Subject: Floor-cleaning robot around our pack and dock

Hello,

We make battery packs and charging docks, and now want a complete product on our own lines: a robot that maps rooms with a spinning laser, sweeps, vacuums and mops. It is for families with pets and hard floors with rugs. It sells in the middle of the market, so cost matters, but not above all else. We plan 60,000 a year.

It must run under furniture 110 mm off the floor, and its body, bristles aside, may be 400 mm across. Dry, it may weigh 4 kg. It has to clean right up to the skirting board, at 0.25 m/s or more, cross bevelled door thresholds 20 mm high and stop at stairs. It should push a chair leg with no more than 10 N before it notices it. The laser must be class 1 to IEC 60825-1.

We want 4,000 Pa of suction at the fan, room for 0.35 litre of dirt and 0.2 litre of water, and no wet patch where it parks. It may draw 55 W at most and should clean for 1.5 hours on a charge. Owners must be able to empty it, fill it and cut hair out of it without tools. A screwdriver is fine for the battery.

Our pack is fixed: 14.4 V, 5.2 Ah, 400 g, 135 x 37.5 x 37.5 mm. Its lead plugs into a long side, 28 mm from the middle, where the socket stands 3 mm proud.

The dock is fixed too. The robot drives in front first, towards an infrared beacon. Two sprung contacts give 20 V and 1.2 A. They need flat, bare metal 9 to 10 mm above the floor, centred 51 mm behind the robot's foremost edge and 87 mm apart.

Regards,
Product management

# The design

**The stack under 110 mm**

The pack and the laser head are the two tall things, so I place them first. If the head sits in the middle, it stands over the dirt bin. The bin's top is at 73.4 mm and the head with its base and cap takes 37, which makes 110.4: too high, and the bin could no longer lift out. So the head goes to the front, 94 mm ahead of the centre, over the pack. From the floor up, that stack is the pack to 49.5, the bay's roof to 52.8, the main board to 55.7, the lidar base from 60, and the cap at 97. The board carries only low parts there.

A motor under the head would add its 12.3 mm, and fill the middle that I need for two coils, which carry power across without contact. The motor therefore stands 49 mm behind the head and turns it through a round belt at 5 to 1. The beam leaves at 84.2 mm through an open slot 8 mm high. Three posts hold the cap and blind the head in three narrow sectors. The ranging unit is bought as class 1.

The pack could also lie at the rear. I estimate the centre of mass 100 mm behind the caster's contact, which is 30 ahead of the wheels. Moving 0.4 kg back by 205 mm shifts it by 0.4 x 205 / 3.6 = 23 mm, and a full tank takes more than half of the rest, so the robot would tip back on a threshold. The pack stays in front, between caster and roller. The bin takes the middle, the fan stands behind it and the water tank closes the rear.

**Driving**

The robot weighs 35 N dry. At most 100/130 of that, 27 N, falls on the two wheels. For strength I let one wheel take all 35 N, as when the robot is set down askew.

The wheels are 70 mm, about the largest that fit under a lid at 74.6. Each sits on an arm 60.8 mm long that drops through 30 degrees, or 29 mm at the axle. A spring of 26 N acts 23.2 mm above the pivot and presses the wheel down with 26 x 23.2 / 60.4 = 10 N. The wheel carries about 12 N once the floating roller bears its own weight, so on a flat floor the arm should rest against its stop and the body keep its height; the margin is small and is to be tested. A microswitch trips when the wheel hangs.

The motor lies on the pivot, so it hardly moves with the arm, and four spur stages fill the arm's length. They give 39/12 x 42/14 x 34/13 x 31/13 = 60.8 to 1. At 82 rpm the robot runs at 0.30 m/s. Climbing a bevel of 14 degrees takes 35 x sin 14° = 8.5 N, or 4.3 N a wheel; the rated 0.24 N m gives 0.24 / 0.035 = 6.9 N. At the wheel that is 2.1 W, from a motor of 4 W.

The bridge limits the wheel to 0.8 N m. The last mesh then carries 0.8 / 0.0124 = 65 N, and its pinion tooth sees about 65 / (5 x 0.8 x 0.3) = 54 MPa. So the last two gears are nylon with 30 % glass; the faster ones are acetal. The axle runs in two 685 ball bearings, and the inner one takes 35 x 16 / 13.5 = 41 N, which is light work for it.

**Hair, dirt and air**

A roller fixed to the body would press on rugs and lift off at hollows. Mine floats in its own frame, 2 mm down and 4.7 up, and rests on the floor by its weight. Three TPU blades and three bristle rows form Vs on an ABS core. A 10 W motor drives it through a belt and one gear pair, 6.2 to 1. It needs 0.05 N m at 1,300 rpm, which is 6.8 W. Four spring-hard wires keep cords out. The guard unlatches by hand, then the far bearing cap slides off and the roller comes out.

Two side brushes turn 111.5 mm from the centre line and reach 70, which to the side is 5 mm past the rubbing strip. They pull off their square drives.

Dirt rises through a mouth of 56 x 11 mm, which a rubber bellows joins to the bin's well. Air leaves through the filter, a notch in the well's rear wall and a duct to a bought 4,000 Pa blower. The notch is only 48 mm wide, so clean air must run sideways behind the filter. That costs some flow, but keeps the duct clear of the blower's outlet.

**Water that stays in**

Outlets fed by gravity would drip at the dock. The tank is airtight instead, and a small pump presses air in through a duckbill valve. A tank filled to its roof would pull with some 45 mm of water, 4.4 mbar, and the valve opens at 25, so water stops soon after the pump does. The tank slides out to the rear past a spring catch. To fill it, the owner opens the filler and a vent in the tank's roof; both stoppers must go back in, or the tank drips.

**Touch and stairs**

The front half of the wall is a bumper with 3 mm of travel. V-shaped slots let it give way up to 30 degrees to either side, and two light barriers see it move. Two leaves of 0.3 mm spring steel push it out. Each wing is 30 mm long and has 0.48 N/mm, so the four give about 1.3 N at rest and 5 N at full travel.

Two cliff sensors look down 25 mm ahead of the caster's contact. Stopping in that distance from 0.3 m/s takes 0.3² / (2 x 0.025) = 1.8 m/s². Two more look down at the sides. None of these four would see a stair in reverse, so another two look down beside the tank, 47 mm behind the wheels' contact. Stopping in that distance takes 0.3² / (2 x 0.047) = 0.96 m/s².

**Made 60,000 times**

At this volume nearly every plastic piece is injection moulded, with walls of about 2 mm and 0.7 degrees of draft on most deep features. Chassis, bottom cover, ducts and tank are ABS. Lid, front panel, turret and bumper are PC-ABS, for knocks. The bin is clear PC, so that its filling shows. Where ABS is screwed to PC-ABS over a long span, the far screws stand in slots drawn out by 0.8 mm, because the two shrink differently. Tyres are TPE moulded over the hubs. Leaves and charging pads are stamped, the wheel axles headed, the foam seals die-cut. Motors, blower, pump, sensors, filter, bearings and screws are bought.

**Putting it together**

The chassis takes the wheel arms, ducts, fan and board from above. While the board lies open I fit pads, cliff sensors, bumper and roller, and plug in their looms, which have slack at arms, roller and bumper. The top comes as one unit; its leads have loops, so that it can be plugged in while held 100 mm up. Eight screws from below hold it. The bottom cover and the tank hide them, and neither carries wiring. Two screws open the battery hatch.

**Against the brief**

- Height: met, 97 mm. Body: met, 351 mm over the rubbing strip.
- Mass: 3.6 kg is budgeted against 4, but not shown until all pieces are added up.
- Skirting board: met along a wall that the robot follows, 5 mm past the strip; straight ahead the bristles stop 15 mm short. Speed: met, 0.30 m/s.
- Thresholds: to be tested. Bevels steeper than about 14 degrees touch the belly before the caster climbs, and the guard may slide over the crest. For steeper ones the belly's front must rise; product management has yet to say how steep the bevels are.
- Stairs: to be tested, forwards and in reverse.
- Touch force: met, about 5 N by calculation. Hits square on the flank are to be tested.
- Laser class 1: specified for the bought unit; its report to IEC 60825-1 is still to come from the supplier.
- Suction: met at the blower by its rating; flow through the notch is to be tested.
- Dirt: met as volume, about 0.43 litre; how full it packs is to be tested. Water: met, about 0.23 litre when filled lying flat. The filler's neck reaches 2.4 mm below the tank's ceiling and alone would trap air, which would leave 0.16 litre. The vent in the tank's roof lets that air out: 2.4 mm over some 290 cm² adds 0.07 litre.
- No wet patch: missed as drawn. In a nearly empty tank, some 0.3 litre of air left at 25 mbar can still push out 0.3 x 0.025 = 0.0075 litre. So the controller stops the pump before the robot drives back to the dock, and the cloth spreads this on the way; how long that way must be is to be tested. Air that warms in the parked tank pushes out more, 0.3 / 293 = 0.001 litre a degree, which an early stop doesn't prevent. The outlets need a valve that stays shut at the dock, which isn't in the model yet; that is to be tested while the robot charges.
- Power: missed if the roller jams, when blower and roller may take 14.4 x (2.5 + 3.5) = 86 W. The controller must hold the sum to 55 W; normal cleaning is to be tested. Run time: missed at a constant 55 W, since 75 Wh / 55 W is 82 minutes. It reaches 90 only if the average stays below 50 W, which is to be tested. The controller slows the blower on hard floors to hold that, at some loss of suction there, about which the buyer is still to be asked.
- Care without tools: met for bin, tank, guard, roller and brushes, which come out by hand. Missed for the caster, which stays in: its hair has to be picked out in place, through gaps of about 0.5 mm. Its clipped stem must become one that pulls out by hand. Battery: met, two screws.
- Pack and dock: met as drawn; the pads lie 9.3 mm up, 51 mm back and 87 apart. That is only 0.3 mm above the lower limit, so the caster's tolerances and wear are to be worked out before release.
- Cost: not costed.

Two more points stay open. The open lid is a long lever, and more than about 11 N on its edge tips the robot; its hinges must let go before that. The bin's catch is bonded on, so a broken one costs a bin; it must become a part that can be replaced.

Stopping the pump early, holding the power to 55 W and slowing the blower only need the controller's program, which can follow before the first sale.

design.py (build123d, millimetres) builds the pieces and their assembly, and ends with product, the parts list, where each made piece names the folder of its shop programs. Its other words: bodies: what moves as one, the first standing still; joins: how the copies of a body hold; joints: a tree, each at 0 in the pose drawn; stops: copies that meet at the end of a range; couples: gears, screws, belts and cables; followers: pushed along until they touch; rolls: how it runs on the floor; springs: their two ends; cables: drawn only; order: each copy with the way it comes from, and how far; show: about six seconds of the product at work; along: threaded on before the wire is fixed; bends: pressed aside as the other moves; limbs: a latch, tab or flap that bends as part of its piece; yearly: how many are made in a year; spec: the ratings, loads, sizes and flows of such a product; drives: what moves each axis. Part 1 of 5:

FILE: design.py
"""Round lidar vacuum and mop robot. The front is -y, the robot's left is +x."""
import math

from build123d import *


ADD, CUT, KEEP = Mode.ADD, Mode.SUBTRACT, Mode.INTERSECT
SIDES = {"left": 1, "right": -1}


def pair(*spots):
    """Each spot, and its image on the robot's right."""
    return [(s * x, *rest) for x, *rest in spots for s in SIDES.values()]


def beside(origin, spots):
    return [(origin[0] + x, origin[1] + y) for x, y in spots]


def polar(r, angle):
    return r * math.cos(math.radians(angle)), r * math.sin(math.radians(angle))


def ahead(r, angle):
    """A spot r from the centre, so many degrees from the front toward the left."""
    return polar(r, angle - 90)


# Mouldings and their screws
WALL, DRAFT, LEAST_DRAFT = 2, 0.7, 0.55
BOSS, PILOT, CLEAR, HEAD = 6, 2.1, 2.9, 5.6  # for thread-forming screws 2.6
SMALL_BOSS, SMALL_PILOT, SMALL_CLEAR, SMALL_HEAD = 4.8, 1.75, 2.5, 4.6  # for thread-forming screws 2.2
TIGHT, SNUG, BOND = 0.04, 0.02, 0.16  # interference of bearings and knurled shafts, and of pins; play of a bonded seat
LAND = 2.8  # the straight part of a large moulded seat
COVE, ROOT = 1, 0.5  # radii of the inside corners between walls, and at the roots of bosses
SHUT_OFF = 4  # lean of an edge along which a mould's halves shut on each other
RELIEF_W, RELIEF_H, ROLLER_GATE = 2, 0.5, 2.5  # room for the vestige of a gate on a piece that turns, and the gate's radius on the small rollers

# Levels above the floor
UNDER, COVER_TOP, EDGE, BASE, FLOOR, STUD, TOWER = 9.5, 12, 16, 20, 22.6, 29, 60
GROOVE, CEILING, DECK, PANEL, RIM, TOP, HEIGHT = 72.4, 71.7, 74.3, 74.6, 76.3, 77, 97
COVER_RIM, EDGE_TOP, RIM_ROUND = EDGE - 0.2, EDGE + 2.2, 0.5

# The round skin
R_BODY, R_RIM, R_RIM_IN, R_LID, R_EDGE, R_RUB = 174, 173.35, 171.5, 167.4, 173.6, 176.5
R_BUMPER_IN, R_SKIRT_IN, R_STRIP_IN, R_COVER = 170.9, 171.8, 160.5, 163.5
BUMPER_END, SKIRT_END, BUMPER_TRAVEL, BUMPER_FAN = -10.5, -5.5, 3, 30  # it gives way up to so many degrees to either side
RUB_Z, RUB_H, RUB_END = 26.7, 7.4, -18
FRONT_WINDOW, FRONT_WINDOW_Z, SLIT, SLIT_Z = (50, 20, 5), 45.5, (50, 5), 61.5
SIDE_WINDOW, SIDE_WINDOW_Z, SIDE_WINDOW_AT = (26, 31), 49.5, 72.5
REAR_WINDOW, REAR_WINDOW_Z, REAR_WINDOW_AT = 26, 46.5, 121
VENT_AT, VENT_Z, VENT, VENT_PITCH = 107, 46, (14, 1.9), (16.6, 4.2)
SENSOR, SENSOR_R, FRONT_SENSOR_X, SENSOR_SOCKET = (12, 10, 5), 171.6, 8, (5, 3, 1.9)  # infrared modules behind the dark windows
SEAM, HINGE, HINGE_X, LID_SWING = -76, (-85, 70), 97, 92
NECK_W, NECK_R, NECK_PIN, NECK_WING, NECK_SCREW, NECK_FOOT = 7, (12, 16.5), 4, 5.3, 23, (-0.8, 1.3)
BUTTONS, BUTTON_D, BUTTON_BOARD, BUTTON_BOARD_Z, BUTTON_SCREW = pair((68, -89)), 18, (18, 36), 65, 14.5
TURRET_Y, TURRET_STRETCH, R_CAP, R_COLLAR, R_CREASE = -94, 10, 40.2, 49.3, 54.5
SLOT_Z, SLOT_TOP, TURRET_POSTS, R_POST, POST_W, PEG = 80.2, 88.3, (-25, 90, 205), (35.8, 39.9), 4.6, (2, 3)
TURRET_SCREWS = pair((31.5, 36.5), (31.5, -36.5))  # from the turret's axis
PANEL_SCREWS, PANEL_SLOT, PANEL_CLEAR = pair((56, -143), (124, -93)), 0.8, 3.1  # the outer two stand in slots
SHELL_SCREWS = pair((45, -137), (102, -112), (100.5, 33), (55, 138))
CUP_Z = 66  # underside of the deck's screw cups
SERVICE, SERVICE_CAP_W, SERVICE_Z, USB = (62, -25), 11, 71.3, (8, 3.2, 6)
SERVICE_CAP = [(SERVICE[0] + dx, SERVICE[1]) for dx in (-7, 7)]
RECESS_X, RECESS_Y, RECESS_Z, TAB_X, TAB_L = 17, (-28.4, 101.5), 63.2, 14, 5  # finger recesses before and behind the bin, and its lifting tabs
RIB, DECK_RIB_Z = 1.5, 66.7
DECK_RIBS = [[(0, -152), (45, -137), (102, -112), (124, -93), (138, -77)], [(45, -137), (45, -66)], [(0, 152), (55, 138), (100, 108), (84, 87.3)], [(55, 138), (55, 87.3)],
             [(93.3, 66), (150, 66), (150, -20)], [(RECESS_X + 1.5, -28), (36, -28), (36, -12.3)],
             [(HINGE_X - 7, -117.2), (HINGE_X - 7, -62)], [(HINGE_X + 7, -110.3), (HINGE_X + 7, -44)]]

# The underside
R_STRIP_SCREWS, STRIP_HEAD, STRIP_CLEAR, STRIP_SLOT = 168.3, 5.4, 2.6, 0.8
STRIP_SCREWS = pair(*[ahead(R_STRIP_SCREWS, a) for a in (18, 55, 85)])
GUIDES, GUIDE_D = pair((80, -127)), 7  # these two cover screws also guide the bumper
COVER_SCREWS = GUIDES + pair((160, 12))
HATCH_X, HATCH_Y, HATCH_SCREWS, HATCH_TAB, HATCH_TILT = 73.5, (-109, -51), pair((51, -57)), 3.8, 9
PADS, PAD, PAD_T, PAD_R = pair((43.5, -125.5)), (27, 9), 0.4, 0.4
CLIFFS, CLIFF = [Location((s * x, y), s * a) for x, y, a in ((36, -148, 14), (155.1, -13, 90), (121.5, 54, 0)) for s in SIDES.values()], (17, 5.6)
CLIFF_STUB, CLIFF_TOP = (-4, 4, -2.8, 1.2), 26  # a cliff sensor's socket, by which it sits in the floor
CASTER_Y, CASTER_WELL, CASTER_TRAIL, CASTER_D, CASTER_W, FORK_TOP, STEM_TOP, STEM_D = -132, 24, 9, 26, 21, 36, 47, 6
CASTER_WEB = 2
BRUSHES, BRUSH_R, BRUSH_EARS = pair((111.5, -91)), 70, pair((17, 9))

# Chassis
R_CHASSIS, R_FLOOR, R_REAR_WALL = 165, 171.4, 157
BAY_X, BAY_Y, BAY_TOP, PACK, PACK_SOCKET = 68.5, (-104.5, -65.5), 50.8, (135, 37.5), (-28, -63.5, 28)
BOARD_X, BOARD_Y, BOARD_Z, BOARD_T, BOARD_SCREWS = 86, (-126, -66.5), 54.1, 1.6, pair((80, -72), (70, -120))
LEAF_AT, LEAF_R, LEAF_Z, LEAF, LEAF_T, LEAF_BEND, LEAF_FOOT, LEAF_HOLE = 36, 168.4, 38, (70, 10), 0.3, 1.2, (10, 12.5, 14), 12.4
LEAF_SCREWS = pair(ahead(LEAF_R - LEAF_HOLE, LEAF_AT))
BARRIERS = pair((64, -129.5))
FRONT_WALL, FLOOR_RIB_Z = 3.2, 36
FLOOR_RIBS = [[(24.9, -134), (45, -137), (50, -152.5)], [(32, -105.7), (32, -135)], [(60, -105.7), (70, -120), (102, -112)], [(69.7, -96), (93, -96), (93, -114.2)], [(69.7, -72), (80, -72)],
              [(55, 138), (58.4, 146.6)]]
SPEAKER, SPEAKER_D = (143, 57), 28
PUMP, PUMP_EARS, PUMP_NOZZLE, HOSE_Z, PORT = (113, 80), [(14.5, 4), (-14.5, 14)], (0, 13), 69, ahead(165.4, 138)

# Air path
WELL_X, WELL_Y, WELL_TOP, SLOPE, HOPPER = 92, (-11, 86), 59, 48, 45.2  # the well's front slopes along y + z = SLOPE inside, and HOPPER outside
MOUTH_X, MOUTH_Y, MOUTH_LINE = 28, 11.2, -26.8  # the suction mouth rises along y - z = MOUTH_LINE
GRILLE_X, GRILLE_Z = (34, 82), 33
FAN, FAN_R, FAN_Z, FAN_INLET, FAN_EARS = (0, 123), 32, 40, 28, [(36, -5), (-28, 23)]
INLET_PLAN, INLET_TOP, INLET_HATS = [(29.4, 91), (86.6, 91), (86.6, 106), (20, 151), (-33, 151), (-33, 104)], 38, [(66, 125), (-8, 94.7)]
INLET_FOOT, CHIMNEY_TOP, GRILLE_SEAL = FLOOR + 1.4, 63.5, 4
EXHAUST_PLAN = [(-38, 92), (-38, 118), (-100, 118), (-126, 93), (-143, 73), (-154, 68), (-165, 36), (-136, 45), (-97, 92)]
EXHAUST_TOP, EXHAUST_HATS, SNOUT = 66, [(-70, 121.7), (-107.6, 73.4)], (95, 115, 43, 60)
BIN_X, BIN_Y, BIN_Z, BIN_WALL, DOOR_PIN, FILTER_Y = 88.6, (-8.3, 83), (28.4, 73.4), 2.2, (27.5, 25.2), 71
MAGNET, MAGNET_Y, MAGNET_Z, HALL, HALL_X = (1.5, 8, 5), 56, 36, (3, 10, 16), -96  # they tell that the bin is in

# Water
TONGUE_X, TONGUE_Y, TANK_X, EAR_Y, HORN_Y, R_TANK_IN = 101, 26, 130, 76, 105, 160
PLATE_Z, TANK_Z, TANK_SEAM, TANK_TOP = 4, 7, 17.5, 52
LEDGE = TANK_TOP + 0.6
PLATE_SCREWS, OUTLETS, TANK_ROLLERS, TANK_ROLLER_Z, TANK_ROLLER_W = pair((91.5, 98), (39.5, 141)), pair((20.3, 57), (61, 57)), pair((112, 85)), 5.5, 8
TANK_PEGS, TANK_PADS, FILLER, TANK_VENT, PORT_Z = pair((60, 95)), pair((85, 34)), (-70, 122), (0, 166.8), 55
HOOKS_Y, HOOK_L, HOOK_Z, TANK_EDGE, SEAL_SQUEEZE = (46, 68), 12, 15.4, 2.4, 1  # the tank hangs in four hooks of the chassis
CATCH_Y, CATCH_Z, CATCH_W, CATCH_T, CATCH_BEND, CATCH_HOLE = 34, 25, 9, 0.6, 3.6, 8
CATCH_LEGS, CATCH_BENDS, DIMPLE_Y = (27.3, 6.6, 2), (-45, 90), 71.5

# Drive wheels
WHEEL_D, WHEEL_W, TRACK, TREAD_BLOCKS, TREAD_GROOVE, R_WHEEL_RIM = 70, 18, 240, 20, 3.6, 31
PIVOT, ARM_X, ARM_R, ARM_DEEP, ARM_DROP = (-53, 42), 131, 16, 16.5, 30
WHEEL_STAGES = [(0.5, 12, 39), (0.5, 14, 42), (0.7, 13, 34), (0.8, 13, 31)]  # module, pinion, wheel
GEAR_FACES = [(2.3, 4.8), (5.1, 7.6), (7.9, 10.9), (11.2, 16.2)]  # from the gear case's floor
SHIFT, BACKLASH, GEAR_PIN, GEAR_PIN_Z, GEAR_PIN_SLOT = 0.3, 0.08, 2, (0.8, 18.8), 0.2
GEAR_GATES = (4.5, 3.2, 3.5, 3.3)  # how far each gear's gate lies from its axis
GEAR_AT = [sum(m * (a + b) / 2 for m, a, b in WHEEL_STAGES[: k + 1]) for k in range(len(WHEEL_STAGES))]
ARM_L = GEAR_AT[-1]
ARM_TILT = math.degrees(math.asin((PIVOT[1] - WHEEL_D / 2) / ARM_L))
AXLE_Y = PIVOT[0] + polar(ARM_L, ARM_TILT)[0]
HUB_FACE = TRACK / 2 - WHEEL_W / 2 - ARM_X
ARM_SCREWS, ARM_BEARINGS = [(u, s * v) for u, v in ((19.5, 12.3), (51.7, 13.3)) for s in (1, -1)], (-11, 2.5)
HORN_L, HORN_R, FINGER_D, SLEEVE_D, TRUNNION_D = 24, 3.5, 3.6, 27.6, 8
HOUSING_X, HOUSING_Y, HOUSING_TOP, WHEEL_BOX = (106, 153.5), (-71.5, 26), 60.5, (132.5, -26, 46, 71.9)
HOUSING_HATS = [(100.5, -71), (112, 49.7), (141, 29.7)]
SPRING_X, SPRING_PEG_Y, SPRING_PEG, SPRING_D, SPRING_WIRE = 140.5, 14, 3.2, 6.5, 0.9
HORN_UP, HORN_DOWN = [(PIVOT[0] + dy, PIVOT[1] + dz) for dy, dz in (polar(HORN_L, 90 + s * ARM_DROP / 2) for s in (1, -1))]
SPRING_Y = (HORN_UP[0] - (FINGER_D + SPRING_WIRE) / 2, SPRING_PEG_Y + (SPRING_PEG + SPRING_WIRE) / 2)
SWITCH, SWITCH_HOLES = (121, HORN_DOWN[0] + 7.75, HORN_DOWN[1] - 2.9), pair((3.25, 0))

# Main roller
ROLLER, ROLLER_D, BLADE_D, CORE_D, CORE_X, ROWS, VEE, ROW_TURN = (-21, 20), 42, 40, 24, 76, 3, 7, 30  # it stands on a blade, and the floor bends the bristles by 1 as they pass
CORE_BORE, ROOT_D, ROOT_ANGLES, BLADE_T, BRISTLE_T = 18.4, 21.6, (16, 32), 1.8, 3.2  # a groove of the core spans so many degrees at its floor and its mouth
CHAMBER_R, CHAMBER_X, FRAME_X, FRAME_REAR = 21.5, 80, 82.3, 18.6
FLOAT, FLOAT_DROP, FLOAT_RISE, FLOAT_ARM_X, FLOAT_PIN = (-66, 17), 2.5, 6, (77, 80), 4.6
GUARD_X, GUARD_Y, GUARD_Z, GUARD_TOP, GUARD_RIM, OPENING_Y = 102, (-49.5, 21), 4, 6.2, 11, (-38.5, -4)
RAMP_Y, RAMP_ANGLE, GUARD_SLOTS = -41, 33, [(0, 20), (22, 46), (66, 80)]  # the ramp leads from the belly down to the guard's sole
LIP_L, LIP_Y, WIRE_D, WIRE_Y, WIRE_GRIP = 158, (2, 3.4), 1.2, (-42.4, 1.6), 2.4
WIRES_X, LIP_SCREWS, LATCH_X, LATCH_Y, LATCH_Z = (-48.5, -16.3, 16.3, 48.5), [(-66.5, 12), (0, 12), (66.5, 12)], 58, 7, 16
ROLLER_STAGE, PULLEYS, BELT_TEETH, BELT_PITCH, BELT_W, BELT_C, BELT_ANGLE = (0.7, 12, 28), (12, 32), 55, 2, 4, 32.4, 140
IDLER = (ROLLER[0], ROLLER[1] + ROLLER_STAGE[0] * sum(ROLLER_STAGE[1:]) / 2)
ROLLER_MOTOR = tuple(a + b for a, b in zip(IDLER, polar(BELT_C, BELT_ANGLE)))
DRIVE_DEEP, BELT_Z, BELT_SET, DRIVE_SCREWS = 11.4, 8.7, 0.4, [(-45, 28), (-5.8, 39.5), (-24, 56)]

# Lidar
LIDAR_Z, LIDAR_MOTOR_Y, LIDAR_BELT_Z, LIDAR_PULLEYS, CORD = 60, 49, 66.9, (30, 6), 1.5
PLATTER_Z, R_HOOD, HOOD_TOP, BEAM_Z, APERTURE = 73.5, 36.5, 93.6, 84.2, (40, 9)
BENCH_SCREWS, HOOD_SCREWS, EYES, INDEX = pair((22.5, -6)), pair((16, 16)), [(-13, 6), (12, 9)], (-29.25, 0)
VANES, VANE_ANGLE, ZERO_VANE_ANGLE, VANE_T, VANE_Z, FORK = 15, 12, 5, 1.1, (62.4, 64.5), (5.8, 4)
COIL_D, COIL_STEM, COIL_Z = 12.5, 7, (67.5, 68)

# Bought motors: can, length, boss, boss height, shaft, shaft length, screw circle radius, thread
WHEEL_MOTOR = (24.4, 30.8, 6.4, 1.7, 2, 8, 8.5, 3)
BRUSH_MOTOR = (27.7, 37.8, 10, 2, 2.3, 11, 8, 2.5)
LIDAR_MOTOR = (24.4, 12.3, 6, 1.2, 2, 8, 8.5, 2)
MOTOR_THREAD = 3.6


# ---------------------------------------------------------------- features that the pieces share

def figure(points):
    """A face through points. A pair (via, end) in place of a point draws an arc."""
    edges, last = [], points[0]
    for point in [*points[1:], points[0]]:
        if isinstance(point[0], tuple):
            edges.append(Edge.make_three_point_arc(last, *point))
            last = point[1]
        elif math.dist(last, point) > 1e-6:
            edges.append(Edge.make_line(last, point))
            last = point
    face = Face(Wire(edges))
    return face if face.normal_at().Z > 0 else Face(Wire([edge.reversed() for edge in edges[::-1]]))


def oblong(x0, x1, y0, y1, r=0):
    with BuildSketch(mode=Mode.PRIVATE) as plan:
        with Locations(((x0 + x1) / 2, (y0 + y1) / 2)):
            RectangleRounded(abs(x1 - x0), abs(y1 - y0), r) if r else Rectangle(abs(x1 - x0), abs(y1 - y0))
    return plan.sketch


def stadium(a, b, width):
    with BuildSketch(mode=Mode.PRIVATE) as plan:
        with Locations(((a[0] + b[0]) / 2, (a[1] + b[1]) / 2)):
            SlotCenterToCenter(math.dist(a, b), width, rotation=math.degrees(math.atan2(b[1] - a[1], b[0] - a[0])))
    return plan.sketch


def slot(width, travel, angle=0):
    """A hole that is drawn out by so much, to take up the difference in shrinkage between two mouldings."""
    return stadium(polar(-travel / 2, angle), polar(travel / 2, angle), width)


def grown(plan, by, kind=Kind.INTERSECTION):
    face = Face(plan.faces()[0].outer_wire().offset_2d(by, kind=kind))
    return face if face.normal_at().Z > 0 else -face


def drafted(plan, z0, z1, mode=ADD, draft=DRAFT):
    """Extrudes a plan from z0 to z1. Deeper than 3 it narrows toward z1, so that it leaves the mould."""
    rise, solids = (0, 0, abs(z1 - z0)), []
    for face in plan.faces():
        face = face if face.normal_at().Z > 0 else -face
        solid = Solid.extrude_taper(face, rise, draft) if draft and rise[2] > 3 else Solid.extrude(face, rise)
        solids.append((solid if z1 > z0 else solid.mirror(Plane.XY)).moved(Pos(0, 0, z0)))
    add(solids, mode=mode)


def round_off(z, r=COVE, where=lambda x, y: True, among=Select.LAST):
    """Rounds the edges that the last feature has left at height z; where picks among them by their middles."""
    fillet([edge for edge in edges(among).filter_by_position(Axis.Z, z - 0.01, z + 0.01) if where((edge @ 0.5).X, (edge @ 0.5).Y)], r)


def shut_lean(high):
    return high * math.tan(math.radians(SHUT_OFF))


def block(x0, x1, y0, y1, z0, z1, mode=ADD, r=0, draft=DRAFT):
    drafted(oblong(x0, x1, y0, y1, r), z0, z1, mode, draft)


def box(x0, x1, y0, y1, z0, z1, mode=ADD, r=0):
    block(x0, x1, y0, y1, z0, z1, mode, r, draft=0)


def post(d, z0, z1, mode=ADD, draft=DRAFT):
    """A round boss or pocket of diameter d at z0, with draft toward z1."""
    high, axis = abs(z1 - z0), Plane((0, 0, z0), x_dir=(1, 0, 0), z_dir=(0, 0, z1 - z0))
    lean = high * math.tan(math.radians(draft)) if high > 3 else 0
    add(Solid.make_cone(d / 2, d / 2 - lean, high, axis) if lean else Solid.make_cylinder(d / 2, high, axis), mode=mode)


def tower(d, z0, z1):
    """A round boss with a rounded root at z0."""
    r, root, knee = d / 2, math.copysign(ROOT, z1 - z0), 1 - math.sqrt(0.5)
    turned([(0, z0), (r + ROOT, z0), ((r + knee * ROOT, z0 + knee * root), (r, z0 + root)), (r - abs(z1 - z0) * math.tan(math.radians(DRAFT)), z1), (0, z1)], start=0)


def rod(d, z0, z1, mode=ADD):
    post(d, z0, z1, mode, draft=0)


def hole(d, z0, z1):
    rod(d, z0, z1, CUT)


def seat(d, z0, z1, land=None, lead=0.3):
    """A straight bore with a lead-in chamfer at its mouth z0. With a land, only so much at its bottom is straight, and the rest has 2 degrees of draft."""
    way = math.copysign(1, z1 - z0)
    land = land or abs(z1 - z0) - lead
    mouth = d / 2 + (abs(z1 - z0) - lead - land) * math.tan(math.radians(2))
    turned([(0, z0), (mouth + lead, z0), (mouth, z0 + way * lead), (d / 2, z1 - way * land), (d / 2, z1), (0, z1)], CUT)


def cone(d0, d1, z0, z1, mode=ADD):
    turned([(0, z0), (d0 / 2, z0), (d1 / 2, z1), (0, z1)], mode)


def pilot(d, z0, z1):
    """The tapering hole for a thread-forming screw, with a lead-in at its mouth z0."""
    turned([(0, z0), (d / 2 + 0.25, z0), (d / 2, z0 + math.copysign(0.25, z1 - z0)), (d / 2 - abs(z1 - z0) * math.tan(math.radians(LEAST_DRAFT)), z1), (0, z1)], CUT)


def turned(profile, mode=ADD, start=90, sweep=360):
    """Revolves a profile of (radius, z) about z."""
    add(Solid.revolve(Plane.XZ * figure(profile), sweep, Axis.Z).rotate(Axis.Z, start), mode=mode)


def relief(r, z, way):
    """A groove in the face at z, in which the vestige of a gate at radius r runs free."""
    turned([(r - RELIEF_W / 2, z), (r + RELIEF_W / 2, z), (r + RELIEF_W / 2, z + way * RELIEF_H), (r - RELIEF_W / 2, z + way * RELIEF_H)], CUT)


def gate_pocket(z):
    """Sinks the vestige of a roller's gate under its face at z"""
    with Locations((ROLLER_GATE, 0)):
        hole(2.4, z, z - RELIEF_H)


def across(profile, x0, x1, mode=ADD):
    """Extrudes a profile of (y, z) along x."""
    add(Solid.extrude(Plane.YZ.offset(x0) * (figure(profile) if isinstance(profile, list) else profile.faces()[0]), (x1 - x0, 0, 0)), mode=mode)


def oval(profile, mode=ADD):
    """Leads a profile of (radius, z) round the turret's outline: two half circles and two short straights."""
    face, half = Plane.XZ * figure(profile), TURRET_STRETCH / 2
    parts = [Solid.revolve(face, 180, Axis.Z).moved(Pos(0, half)), Solid.extrude(face.moved(Pos(0, -half)), (0, TURRET_STRETCH, 0))]
    add(parts[0].fuse(parts[1], *[p.rotate(Axis.Z, 180) for p in parts]).solid(), mode=mode)


def radial(angle, z):
    """A plane at height z whose normal points outward, so many degrees from the front."""
    return Plane((0, 0, z), x_dir=(*polar(1, angle), 0), z_dir=(*ahead(1, angle), 0))


def ribs(lines, z0, z1):
    """Ribs along each line and along its image on the robot's right."""
    for line in lines:
        for s in SIDES.values():
            for (xa, ya), (xb, yb) in zip(line, line[1:]):
                with Locations(Location((s * xa, ya), math.degrees(math.atan2(yb - ya, s * (xb - xa))))):
                    block(-0.3, math.hypot(xb - xa, yb - ya) + 0.3, -RIB / 2, RIB / 2, z0, z1, draft=LEAST_DRAFT)


def hats(foot=FLOOR):
    """Screw lugs that fit over the chassis's studs."""
    post(9.6, foot, STUD + WALL)
    post(BOSS + 0.4, foot, STUD, CUT)
    hole(CLEAR, STUD, STUD + WALL)


def gear(module, teeth, shift, turn=0):
    """Involute teeth of 20 degrees. One tooth points along turn."""
    pressure, pitch = math.radians(20), module * teeth / 2
    base, tip, root = pitch * math.cos(pressure), pitch + module * (1 + shift), pitch - module * (1.25 - shift)

    def flank(r, middle, side):
        roll = math.acos(min(base / r, 1))
        half = (math.pi / 2 + 2 * shift * math.tan(pressure) - BACKLASH) / teeth + math.tan(pressure) - pressure - math.tan(roll) + roll
        return polar(r, middle + side * math.degrees(half))

    foot, points = base if base > root + 0.05 else root, []
    knee = (2 * foot + tip) / 3
    for k in range(teeth):
        middle = turn + k * 360 / teeth
        points += [flank(root, middle, -1), flank(foot, middle, -1), (flank(knee, middle, -1), flank(tip, middle, -1)),
                   flank(tip, middle, 1), (flank(knee, middle, 1), flank(foot, middle, 1)), flank(root, middle, 1)]
    return figure(points)


def pinion(stage):
    return gear(stage[0], stage[1], SHIFT)


def wheel(stage):
    """The large gear of a stage, with a gap toward its pinion at -x."""
    return gear(stage[0], stage[2], -SHIFT, 180 + 180 / stage[2])


def bent_strip(legs, bends, t, r):
    """The side view (y, z) of a strip that starts along +y on z = 0: straight legs, and bends that turn up (+) or down (-)."""
    at, way, under, over = Vector(0, 0), 0, [(0, 0)], [(0, t)]
    side = lambda centre, radius, angle: tuple(centre + Vector(*polar(radius, angle - 90)))[:2]
    for leg, bend in zip(legs, [*bends, 0]):
        at += Vector(*polar(leg, way))
        under.append(side(at, 0, way))
        over.append(side(at, -t, way))
        if bend:
            radius = r + t if bend > 0 else -r
            centre = at - Vector(*polar(radius, way - 90))
            under.append((side(centre, radius, way + bend / 2), side(centre, radius, way + bend)))
            over += [side(centre, radius - t, way + bend / 2), side(centre, radius - t, way + bend)]
            way += bend
            at = Vector(*under[-1][1])
    back = [over.pop()]
    while len(over) > 1:
        back += [over.pop(), (over.pop(), over.pop())]
    return under + back + over


# ---------------------------------------------------------------- top shell, lid and turret

def outer_r(z):
    return R_BODY + (R_RIM - R_BODY) * (z - BASE) / (RIM - RIM_ROUND - BASE)


def bumper_in(z):
    return R_BUMPER_IN + (R_RIM_IN - R_BUMPER_IN) * (z - BASE) / (RIM - BASE)


def skirt_in(z):
    return outer_r(z) - (R_BODY - R_SKIRT_IN)


WALL_OUTSIDE = [(R_BODY, BASE), (R_RIM, RIM - RIM_ROUND), ((R_RIM - 0.3 * RIM_ROUND, RIM - 0.3 * RIM_ROUND), (R_RIM - RIM_ROUND, RIM)), (R_RIM_IN, RIM)]


def vent_plan():
    """Three columns of six slots; the front column ends in a round."""
    with BuildSketch() as plan:
        for column in (-1, 0, 1):
            for row in (-2.5, -1.5, -0.5, 0.5, 1.5, 2.5):
                short = {0.5: 0, 1.5: 1.5, 2.5: 5}[abs(row)] if column < 0 else 0
                with Locations((column * VENT_PITCH[0] + short / 2, row * VENT_PITCH[1])):
                    SlotOverall(VENT[0] - short, VENT[1])
    return plan.sketch


def rear_window_plan():
    with BuildSketch() as plan:
        Circle(REAR_WINDOW / 2)
    return plan.sketch


def side_window_plan():
    return stadium((0, (SIDE_WINDOW[0] - SIDE_WINDOW[1]) / 2), (0, (SIDE_WINDOW[1] - SIDE_WINDOW[0]) / 2), SIDE_WINDOW[0])


def front_window_plan():
    with BuildSketch() as plan:
        RectangleRounded(*FRONT_WINDOW)
        with Locations((0, SLIT_Z - FRONT_WINDOW_Z)):
            SlotOverall(*SLIT)
    return plan.sketch


def flared(plan, angle, less=0):
    """The outline of a window that widens outward so far that a slide along x leaves it; z points outward."""
    flare = math.tan(math.radians(abs(angle - 90) + 1.5))
    return Solid.make_loft([grown(plan, (r - R_BODY + 0.9) * flare - less).outer_wire().moved(Pos(0, 0, r)) for r in (R_BODY - 5.5, R_BODY + 1)], ruled=True)


def turret_spots(spots):
    return [(x, TURRET_Y + y) for x, y in spots]


def lead_in(z, x0, x1):
    """A chamfer on an edge of the well's rear wall, over which the bin's gasket slides down."""
    across([(WELL_Y[1] - 0.6, z - 1.7), (WELL_Y[1] + 1.1, z), (WELL_Y[1] - 0.6, z)], x0, x1, CUT)


LINER_Y, LINER_Z = -20, 32
LINER_END = [(LINER_Y, CEILING), (LINER_Y + shut_lean(CEILING - LINER_Z), LINER_Z)]


def tank_notch(top, mode=ADD):
    block(-TANK_X - 1, TANK_X + 1, HORN_Y - 5, 200, BASE - 1, top, mode)


def make_top_shell():
    with BuildPart() as shell:
        turned([(0, CEILING), (164.8, CEILING), (165, GROOVE - WALL), (skirt_in(GROOVE - WALL), GROOVE - WALL), (R_SKIRT_IN, BASE), *WALL_OUTSIDE,
                (R_RIM_IN - 0.05, GROOVE), (167, GROOVE), (167, DECK), (0, DECK)], start=-90)
        round_off(GROOVE - WALL, where=lambda x, y: math.hypot(x, y) > R_LID)
        block(-200, 200, -200, SKIRT_END + 0.7, TOP, BASE - 1, CUT)  # the bumper takes the front half
        with BuildSketch() as front:
            with Locations((0, BUMPER_TRAVEL)):
                Circle(R_CHASSIS + 0.4)
            add(oblong(-200, 200, SKIRT_END + 3, 200), mode=CUT)
        drafted(front.sketch, CEILING, DECK)
        with BuildPart():  # liners behind the gaps at the bumper's ends
            for s in SIDES.values():
                liner = figure([(s * x, y) for x, y in ((163.6, LINER_Y - 2), (165.6, LINER_Y - 2), (165.6, -5.9), (172.9, -5.9), (172.9, -3.6), (163.6, -3.6))])
                extrude(liner.moved(Pos(0, 0, LINER_Z)), amount=GROOVE - LINER_Z - 0.1, dir=(-s * 0.012, 0.012, 1))
            across([*LINER_END, (-200, LINER_Z), (-200, TOP), (LINER_Y, TOP)], -200, 200, CUT)
        tank_notch(LEDGE, CUT)  # the tank shows here
        vents = [Solid.extrude((radial(VENT_AT, VENT_Z).offset(R_BODY) * slot).moved(Pos(1, 0)), (-8, 0, 0)) for slot in vent_plan().faces()]
        add(vents + [vent.mirror(Plane.YZ) for vent in vents], mode=CUT)
        with Locations(*[radial(s * REAR_WINDOW_AT, REAR_WINDOW_Z) for s in SIDES.values()]):
            add(flared(rear_window_plan(), REAR_WINDOW_AT), mode=CUT)
        with Locations(Plane.XZ.offset(-166).shift_origin((0, 166, RIM + 27.5))):
            hole(60, 0, -10)  # finger notch under the lid's edge
        # Bin well with two finger recesses, and the recess of the service cap
        with BuildPart():
            block(-WELL_X - 2.2, WELL_X + 2.2, WELL_Y[0] - 2.2, WELL_Y[1] + 1.9, CEILING, WELL_TOP, r=6)
            block(-RECESS_X - WALL, RECESS_X + WALL, RECESS_Y[0] - 1.8, RECESS_Y[1] + 1.8, CEILING, RECESS_Z - 1.8, r=4)
        round_off(CEILING)
        ribs(DECK_RIBS, CEILING, DECK_RIB_Z)
        for s in SIDES.values():  # room for the wheel housings
            box(s * (HOUSING_X[0] - 0.5), s * (WHEEL_BOX[0] + 0.5), WHEEL_BOX[1] - 0.5, WHEEL_BOX[2] + 0.5, CEILING, WHEEL_BOX[3] + 0.3, CUT, r=3)
        drafted(stadium(*SERVICE_CAP, SERVICE_CAP_W + 2 * WALL), CEILING, SERVICE_Z - WALL)
        block(-WELL_X - 0.2, WELL_X + 0.2, WELL_Y[0] - 0.2, WELL_Y[1], DECK, WELL_TOP - 1, CUT, r=4)
        with Locations(*pair((70, WELL_Y[0]))):  # ribs that hold the bin's door shut and the bin against its gasket
            across([(-0.6, WELL_TOP), (0.55, WELL_TOP), (0.45, 66), (-0.6, CEILING)], -1, 1)
        block(-RECESS_X, RECESS_X, *RECESS_Y, DECK, RECESS_Z, CUT, r=2)
        lead_in(DECK, 4 - WELL_X, WELL_X - 4)
        lead_in(RECESS_Z, 0.2 - RECESS_X, RECESS_X - 0.2)
        drafted(stadium(*SERVICE_CAP, SERVICE_CAP_W), DECK, SERVICE_Z, CUT)
        with Locations(SERVICE):
            box(-(USB[0] + BOND) / 2, (USB[0] + BOND) / 2, -(USB[1] + BOND) / 2, (USB[1] + BOND) / 2, SERVICE_Z - WALL, SERVICE_Z, CUT)
        with Locations((66, -46), (74, -46)):
            hole(2.5, DECK - 0.6, DECK)
        with Locations((0, TURRET_Y)):
            hole(2 * R_HOOD + 2.4, CEILING, DECK)
        with Locations(*SHELL_SCREWS):
            post(BOSS + 0.2, CEILING, TOWER)
            pilot(PILOT, TOWER, CEILING)
        for spots, clear in ((turret_spots(TURRET_SCREWS), CLEAR), (PANEL_SCREWS[:2], PANEL_CLEAR)):
            with Locations(*spots):
                post(9.2, CEILING, CUP_Z)
                post(5.8, DECK, CUP_Z + WALL, CUT)
                hole(clear, CUP_Z, DECK)
        with Locations(*PANEL_SCREWS[2:]):  # these cups keep the seam straight, and leave the panel free along it
            drafted(slot(9.2, PANEL_SLOT), CEILING, CUP_Z)
            drafted(slot(5.8, PANEL_SLOT), DECK, CUP_Z + WALL, CUT)
            drafted(slot(PANEL_CLEAR, PANEL_SLOT), CUP_Z, CUP_Z + WALL, CUT)
        with Locations(*BUTTONS):
            hole(BUTTON_D + 4, CEILING, DECK)  # clears the gate on the button's flange
            with Locations((0, BUTTON_SCREW), (0, -BUTTON_SCREW)):
                post(SMALL_BOSS, CEILING, BUTTON_BOARD_Z + BOARD_T)
                pilot(SMALL_PILOT, BUTTON_BOARD_Z + BOARD_T, CEILING + 0.6)
        with Locations(*pair((HINGE_X, HINGE[0]))):  # seats and slots of the lid's goosenecks
            r = NECK_PIN / 2 + 0.12
            with Locations(*pair((NECK_WING + 2.6, 0))):
                block(-2.3, 2.3, -4.5, 4.5, CEILING, HINGE[1] - 4.4, draft=SHUT_OFF)
            across([(-r - 0.07, DECK), (-r, HINGE[1]), ((0, HINGE[1] - r), (r, HINGE[1])), (r + 0.07, DECK)], -NECK_WING - 3.1, NECK_WING + 3.1, CUT)
            box(-NECK_WING - 0.3, NECK_WING + 0.3, -2.6, 2.6, DECK, CEILING, CUT)
            box(-NECK_W / 2 - 0.3, NECK_W / 2 + 0.3, -3.5, NECK_SCREW + 4.5, DECK, CEILING, CUT)
    return shell.part


def make_service_cap():
    with BuildPart() as cap:
        drafted(stadium(*SERVICE_CAP, SERVICE_CAP_W + 0.4), DECK, SERVICE_Z)
        drafted(stadium(*SERVICE_CAP, SERVICE_CAP_W - 3), SERVICE_Z, DECK - 1.5, CUT)
        with Locations(SERVICE_CAP[1]):
            box(SERVICE_CAP_W / 2 - 1.2, SERVICE_CAP_W, -3, 3, DECK - 1.2, DECK, CUT)  # for a fingernail
    return cap.part


def top_disc():
    """The flat top from which the lid and the front panel are cut, dished round the turret."""
    turned([(0, PANEL), (R_LID, PANEL), (R_LID, TOP - 1), ((R_LID - 0.3, TOP - 0.3), (R_LID - 1, TOP)), (0, TOP)], start=0)
    with Locations((0, TURRET_Y)):
        oval([(0, DECK), (R_COLLAR + 0.7, DECK), (R_COLLAR + 0.7, TOP - 0.8), (R_CREASE, TOP - 0.25), (R_CREASE, TOP + 1), (0, TOP + 1)], CUT)


def make_front_panel():
    with BuildPart() as panel:
        top_disc()
        across([(SEAM - 0.2, TOP), (SEAM + 0.9, PANEL + 0.5), (SEAM + 0.9, DECK), (200, DECK), (200, TOP)], -200, 200, CUT)
        with Locations(*BUTTONS):
            hole(BUTTON_D + 0.4, PANEL, TOP)
        with Locations(*PANEL_SCREWS):
            post(5.4, PANEL, CUP_Z + WALL)
            pilot(PILOT, CUP_Z + WALL, PANEL + 0.2)
        with Locations(*pair((HINGE_X, HINGE[0]))):
            with Locations(*pair((NECK_WING + 1.6, 0))):
                box(-1.2, 1.2, -1.4, 1.4, PANEL, HINGE[1] + NECK_PIN / 2 + 0.2)  # keeps the trunnion in its seat
    return panel.part


def make_lid():
    with BuildPart() as lid:
        top_disc()
        across([(SEAM + 0.2, TOP), (SEAM + 0.2, TOP - 0.3), (SEAM + 1.6, PANEL), (-200, PANEL), (-200, TOP)], -200, 200, CUT)
        with BuildPart():  # thumb lift at the rear edge
            with Locations((0, R_LID + 2)):
                turned([(0, TOP - 1), (14, TOP - 1), (14, TOP - 0.1), ((7, TOP + 0.65), (0, TOP + 0.9))])
            rod(2 * R_LID - 2.4, PANEL, TOP + 2, KEEP)
        with Locations(*pair((60, 140))):
            rod(5, PANEL, DECK)  # rests on the deck
        with Locations(*pair((HINGE_X, HINGE[0] + NECK_SCREW))):
            post(SMALL_BOSS, PANEL, HINGE[1] + NECK_FOOT[1])
            pilot(SMALL_PILOT, HINGE[1] + NECK_FOOT[1], TOP - 0.9)
    return lid.part


def make_gooseneck():
    """Lid hinge, about its pivot. Its wings meet the deck from below when the lid is open and leans past centre"""
    (inner, outer), (sole, seat_z), lid, r = NECK_R, NECK_FOOT, PANEL - HINGE[1], NECK_PIN / 2 + 0.3
    heel, step, toe = (math.sqrt(outer**2 - sole**2), sole), NECK_SCREW - 2.8, NECK_SCREW + 3.5
    side = figure([(r, 0), ((0, r), (-r, 0)), (-r, -outer), (0, -outer), (polar(outer, -45), heel), (toe, sole), (toe, seat_z), (step, seat_z), (step, lid - 1.2), (14.5, lid),
                   (math.sqrt(inner**2 - lid**2), lid), (polar(inner, -30), (r, -math.sqrt(inner**2 - r**2)))])
    side = side.fillet_2d(1.5, [side.vertices().sort_by_distance((r, -inner, 0))[0]])
    with BuildPart() as neck:
        with Locations(Plane.YZ):
            for s in SIDES.values():
                drafted(side, 0, s * NECK_W / 2, draft=LEAST_DRAFT)
            rod(NECK_PIN + 0.4, -NECK_WING, NECK_WING)
            rod(NECK_PIN, -NECK_WING - 2.8, NECK_WING + 2.8)
            with Locations((14.6, 1.8)):
                for s in SIDES.values():
                    hole(1.8, s * 1, s * NECK_W)  # cores out the heel
        with Locations(Rot(-LID_SWING, 0, 0)):
            box(-NECK_WING, NECK_WING, inner, outer - 0.25, -1.6, CEILING - HINGE[1])
        with Locations((0, NECK_SCREW)):
            hole(SMALL_CLEAR, *NECK_FOOT)
    return neck.part


def trim(wall_r, start, sweep):
    top = RIM - 0.5
    inner = wall_r(top) - 0.97
    turned([(R_LID - 0.2, GROOVE), (wall_r(GROOVE), GROOVE), (wall_r(top), top), (inner, top), (inner - 0.04, DECK - 0.1), (R_LID - 0.2, DECK - 0.1)], start=start, sweep=sweep)


def make_front_trim():
    with BuildPart() as part:
        trim(lambda z: bumper_in(z) - 0.02, -176, 172)
    return part.part


def make_rear_trim():
    with BuildPart() as part:
        trim(lambda z: R_RIM_IN - 0.14 + (z - GROOVE) * 0.013, 46.5, 87)
    return part.part


def make_button():
    with BuildPart() as button:
        r = BUTTON_D / 2 - 0.3
        turned([(0, TOP - 0.2), ((r / 2, TOP - 0.12), (r - 0.4, TOP + 0.1)), (r, TOP - 0.3), (r, DECK), (r + 1.6, DECK), (r + 1.6, DECK - 1.2), (r - 1.5, DECK - 1.2), (r - 1.5, TOP - 1.8), (0, TOP - 1.8)])
        post(6, TOP - 1.8, 71.2)
        seat(3.5 + BOND, 71.2, BUTTON_BOARD_Z + BOARD_T + 7)  # for the plunger of a 6 x 6 x 7 tactile switch
    return button.part


def turret_posts():
    return [Location((0, math.copysign(TURRET_STRETCH / 2, math.sin(math.radians(a)))), a) for a in TURRET_POSTS]


def turret_post():
    """Flared at its foot, with a peg for the cap."""
    half, flare, foot = POST_W / 2, 1.5, TOP
    with BuildPart() as pillar:
        across([(-half - flare, foot), (half + flare, foot), (half + flare - 0.05, SLOT_Z), ((half + 0.45, SLOT_Z + 0.45), (half, SLOT_Z + flare)), (half - 0.08, SLOT_TOP), (0.08 - half, SLOT_TOP),
                (-half, SLOT_Z + flare), ((-half - 0.45, SLOT_Z + 0.45), (0.05 - half - flare, SLOT_Z))], *R_POST)
        block(*R_POST, -POST_W, POST_W, foot, SLOT_TOP, KEEP)
        with Locations((sum(R_POST) / 2, 0)):
            cone(PEG[0], PEG[0] - 0.3, SLOT_TOP, SLOT_TOP + PEG[1])
    return pillar.part


def make_turret_collar():
    """The slot between collar and cap is open: the head looks out through no window."""
    with BuildPart() as collar:
        oval([(R_COLLAR, DECK), (R_COLLAR, 76.4), ((48.6, 77.5), (47, 77.9)), (44.5, 77.6), ((41.8, 78.3), (R_CAP, SLOT_Z)), (R_CAP - 1.8, SLOT_Z), (R_CAP - 1.75, TOP),
              (39.5, TOP), (43, 75.6), (47.5, 75.6), (47.5, DECK)])
        with Locations(*turret_posts()):
            add(turret_post())
        with Locations(*TURRET_SCREWS):
            post(5.4, 76.6, CUP_Z + WALL)
            pilot(PILOT, CUP_Z + WALL, 75.4)
    return collar.part


def make_turret_cap():
    with BuildPart() as cap:
        oval([(0, HEIGHT - 0.3), (34.6, HEIGHT - 0.3), (35.2, HEIGHT), (36.2, HEIGHT), ((39, HEIGHT - 1.2), (R_CAP - 0.1, HEIGHT - 4)), (R_CAP, SLOT_TOP), (R_CAP - 1.8, SLOT_TOP),
              (R_CAP - 1.9, 93), (36.2, HEIGHT - 2.3), (0, HEIGHT - 2.3)])
        with Locations(*turret_posts()):  # sockets for the posts' pegs
            block(R_POST[0] - 0.1, R_CAP - 1.3, -POST_W / 2, POST_W / 2, HEIGHT - 2.2, SLOT_TOP)
            with Locations((sum(R_POST) / 2, 0)):
                cone(PEG[0] + BOND, PEG[0] + BOND - 0.3, SLOT_TOP, SLOT_TOP + PEG[1] + 0.3, CUT)
    return cap.part


# ---------------------------------------------------------------- bumper

RUB_ROOT = [(R_BODY + 1, RUB_Z - 3.7), (R_BODY - 0.9, RUB_Z - 2.9), (R_BODY - 0.9, RUB_Z + 2.9), (R_BODY + 1, RUB_Z + 3.7)]


def make_bumper():
    with BuildPart() as bumper:
        turned([(R_BUMPER_IN, BASE), *WALL_OUTSIDE])
        block(-200, 200, BUMPER_END - 0.7, 200, TOP, BASE - 1, CUT)
        with BuildPart(mode=CUT):  # groove for the rubbing strip
            turned(RUB_ROOT)
            box(-200, 200, RUB_END - 3, 200, 0, TOP, CUT)
        with Locations(radial(0, FRONT_WINDOW_Z)):
            drafted(front_window_plan(), 166, 180, CUT, draft=0)
        with Locations(*[radial(s * SIDE_WINDOW_AT, SIDE_WINDOW_Z) for s in SIDES.values()]):
            add(flared(side_window_plan(), SIDE_WINDOW_AT), mode=CUT)
        with Locations(*STRIP_SCREWS):
            post(5.6, BASE, BASE + 7)
        with Locations(*[Location(spot, math.degrees(math.atan2(spot[1], spot[0]))) for spot in STRIP_SCREWS]):
            block(0, 3.6, -1.2, 1.2, BASE, BASE + 6.5)
        with Locations(*STRIP_SCREWS):
            pilot(SMALL_PILOT, BASE, BASE + 5.6)
        with Locations(*BARRIERS):  # vanes for the light barriers
            block(-0.9, 0.9, -30.2, -11.5, STUD - 2, STUD + 8)
    return bumper.part

def make_rubbing_strip():
    with BuildPart() as strip:
        low, high = RUB_Z - RUB_H / 2, RUB_Z + RUB_H / 2
        turned([(R_BODY, low), ((R_RUB - 0.7, low + 1), (R_RUB, RUB_Z - 0.5)), (R_RUB - 0.3, RUB_Z), (R_RUB - 0.4, RUB_Z + 0.6), ((R_RUB - 1, high - 0.9), (R_BODY - 0.1, high)),
                (R_BODY - 0.1, RUB_Z + 3.2), RUB_ROOT[2], RUB_ROOT[1], (R_BODY, RUB_Z - 3.25)])
        across(oblong(-200, RUB_END, low - 0.1, high + 0.1, 3), -200, 200, KEEP)
        with BuildPart(mode=CUT):  # the ends lie on the wall
            turned([(0, BASE), (R_BODY, BASE), (outer_r(40), 40), (0, 40)])
            box(-200, 200, -200, RUB_END - 3.1, 0, TOP, CUT)
    return strip.part


def make_lower_strip():
    with BuildPart() as strip:
        turned([(R_STRIP_IN, EDGE), (R_EDGE - 0.8, EDGE), (R_EDGE - 0.05, EDGE + 0.8), (R_EDGE, BASE), (R_EDGE - 2, BASE), (R_EDGE - 2, EDGE_TOP), (R_STRIP_IN, EDGE_TOP)])
        block(-200, 200, BUMPER_END - 0.05, 200, EDGE - 0.1, BASE + 0.1, CUT)
        box(-R_STRIP_IN + 0.5, R_STRIP_IN - 0.5, -27, 0, EDGE, EDGE_TOP, CUT)  # room for the side cliff sensors
        with Locations(*GUIDES):  # fan-shaped slots: a hit on the flank slides the bumper along one edge, sideways and back, and the springs centre it again
            drafted(stadium((0, 0), (0, -9), 17), EDGE, EDGE_TOP)
            left, middle, right = beside((0, -0.13), [ahead(BUMPER_TRAVEL - 0.26, k * BUMPER_FAN) for k in (1, 0, -1)])
            drafted(grown(figure([(0, -0.13), left, (middle, right)]), GUIDE_D / 2 + 0.15, Kind.ARC), EDGE, EDGE_TOP, CUT)
        with Locations(*STRIP_SCREWS):
            rod(STRIP_HEAD + 2.3, EDGE_TOP, BASE)
            hole(STRIP_HEAD, EDGE, EDGE_TOP - 0.3)
        with Locations(*STRIP_SCREWS[:2]):
            hole(STRIP_CLEAR, EDGE, BASE)
        for x, y in STRIP_SCREWS[2:]:  # the far screws stand in slots that point to the strip's middle
            with Locations((x, y)):
                drafted(slot(STRIP_CLEAR, STRIP_SLOT, math.degrees(math.atan2(y + R_STRIP_SCREWS, x))), EDGE, BASE, CUT, draft=0)
    return strip.part


def within(radius, less=0):
    return [(0, BASE), (radius(BASE) - less, BASE), (radius(TOP) - less, TOP), (0, TOP)]


def finish_pane(z, wall_in, sockets):
    """Makes a dark pane flush with the wall, and gives it sockets for infrared sensors. All panes are drawn at the front."""
    turned(within(outer_r), KEEP)
    turned(within(wall_in, 1.1), CUT)
    with Locations(radial(0, z)):
        with Locations(*[(x, 0) for x in sockets]):
            box(-SENSOR[0] / 2 - 1.2, SENSOR[0] / 2 + 1.2, -SENSOR[1] / 2 - 1.2, SENSOR[1] / 2 + 1.2, SENSOR_R - 0.8, SENSOR_R - 3.4, r=1.2)
            box(-(SENSOR[0] + BOND) / 2, (SENSOR[0] + BOND) / 2, -(SENSOR[1] + BOND) / 2, (SENSOR[1] + BOND) / 2, SENSOR_R - 3.4, SENSOR_R - 0.5, CUT)


def make_front_window():
    """The window and the slit above it share a flange inside the bumper."""
    plan = front_window_plan()
    size = plan.bounding_box()
    with BuildPart() as window:
        with Locations(radial(0, FRONT_WINDOW_Z)):
            drafted(oblong(size.min.X - 2, size.max.X + 2, size.min.Y - 2, size.max.Y + 2, 4), 160, 180, draft=0)
        turned(within(bumper_in), KEEP)
        with Locations(radial(0, FRONT_WINDOW_Z)):
            for face in plan.faces():
                drafted(grown(face, -0.1), 160, 180, draft=0)
        finish_pane(FRONT_WINDOW_Z, bumper_in, (-FRONT_SENSOR_X, FRONT_SENSOR_X))
    return window.part


def make_side_window():
    with BuildPart() as window:
        with Locations(radial(0, SIDE_WINDOW_Z)):
            add(flared(side_window_plan(), SIDE_WINDOW_AT, 0.03))
        finish_pane(SIDE_WINDOW_Z, bumper_in, (0,))
    return window.part


def make_rear_window():
    with BuildPart() as window:
        with Locations(radial(0, REAR_WINDOW_Z)):
            add(flared(rear_window_plan(), REAR_WINDOW_AT, 0.03))
        finish_pane(REAR_WINDOW_Z, skirt_in, (0,))
    return window.part


def make_bumper_spring():
    """A leaf with two wings, on a bent foot"""
    with BuildPart() as leaf:
        across(bent_strip(LEAF_FOOT[1:], (90,), LEAF_T, LEAF_BEND), -LEAF_FOOT[0] / 2, LEAF_FOOT[0] / 2)
        box(-LEAF[0] / 2, LEAF[0] / 2, 0, LEAF[1], 0, LEAF_T)
        with Locations(Plane.XZ.shift_origin((0, 0, LEAF_HOLE))):
            hole(CLEAR, -LEAF_FOOT[1], -2 * LEAF_FOOT[1])
    return leaf.part


# ---------------------------------------------------------------- chassis and underside

def tank_bay(by):
    """The room that the tank's crescent takes, made larger by so much."""
    with BuildSketch() as plan:
        add(oblong(-TANK_X - 1 - by, TANK_X + 1 + by, HORN_Y - 1 - by, 200))
        Circle(R_REAR_WALL + WALL - by, mode=CUT)
    return plan.sketch


def uphill(slope):
    """All that lies behind and above the line y + z = slope."""
    return [(slope - 100, 100), (slope, 0), (200, 0), (200, 100)]


def mouth_y(slope):
    return (slope + MOUTH_LINE) / 2


BRUSH_SCREWS = [spot for brush in BRUSHES for spot in beside(brush, BRUSH_EARS)]
HAT_SCREWS = pair(*HOUSING_HATS) + INLET_HATS + EXHAUST_HATS
CATCH_SCREW = (0, CATCH_Y + CATCH_HOLE)


ARCH_END = 54  # bearing of the ends of the wall round the tank, from the rear
HOOK_TOP = TANK_SEAM - 0.05


def hook_block(side, y):
    """The leaning block that one of the tank's hooks is cut from."""
    lean = shut_lean(BASE - HOOK_TOP)
    block(side * (TONGUE_X + 0.4 - lean), side * (TONGUE_X + TANK_EDGE + 0.4 + WALL), y - HOOK_L / 2 - lean, y + HOOK_L / 2 + lean, BASE, HOOK_Z, draft=SHUT_OFF)


def lean_arch_ends():
    r, top = R_FLOOR - 1.2, LEDGE + WALL
    with Locations(*[Rot(0, 0, s * ARCH_END) for s in SIDES.values()]):
        across([(r, FLOOR), (r - shut_lean(top - FLOOR), top), (200, top), (200, FLOOR)], -60, 60, CUT)


def pack_notch(mode=ADD):
    top = PACK_SOCKET[2] + 6
    half = 7 + shut_lean(top - BASE)
    block(PACK_SOCKET[0] - half, PACK_SOCKET[0] + half, BAY_Y[1] - 3, BAY_Y[1] + 6, BASE, top, mode, draft=SHUT_OFF)
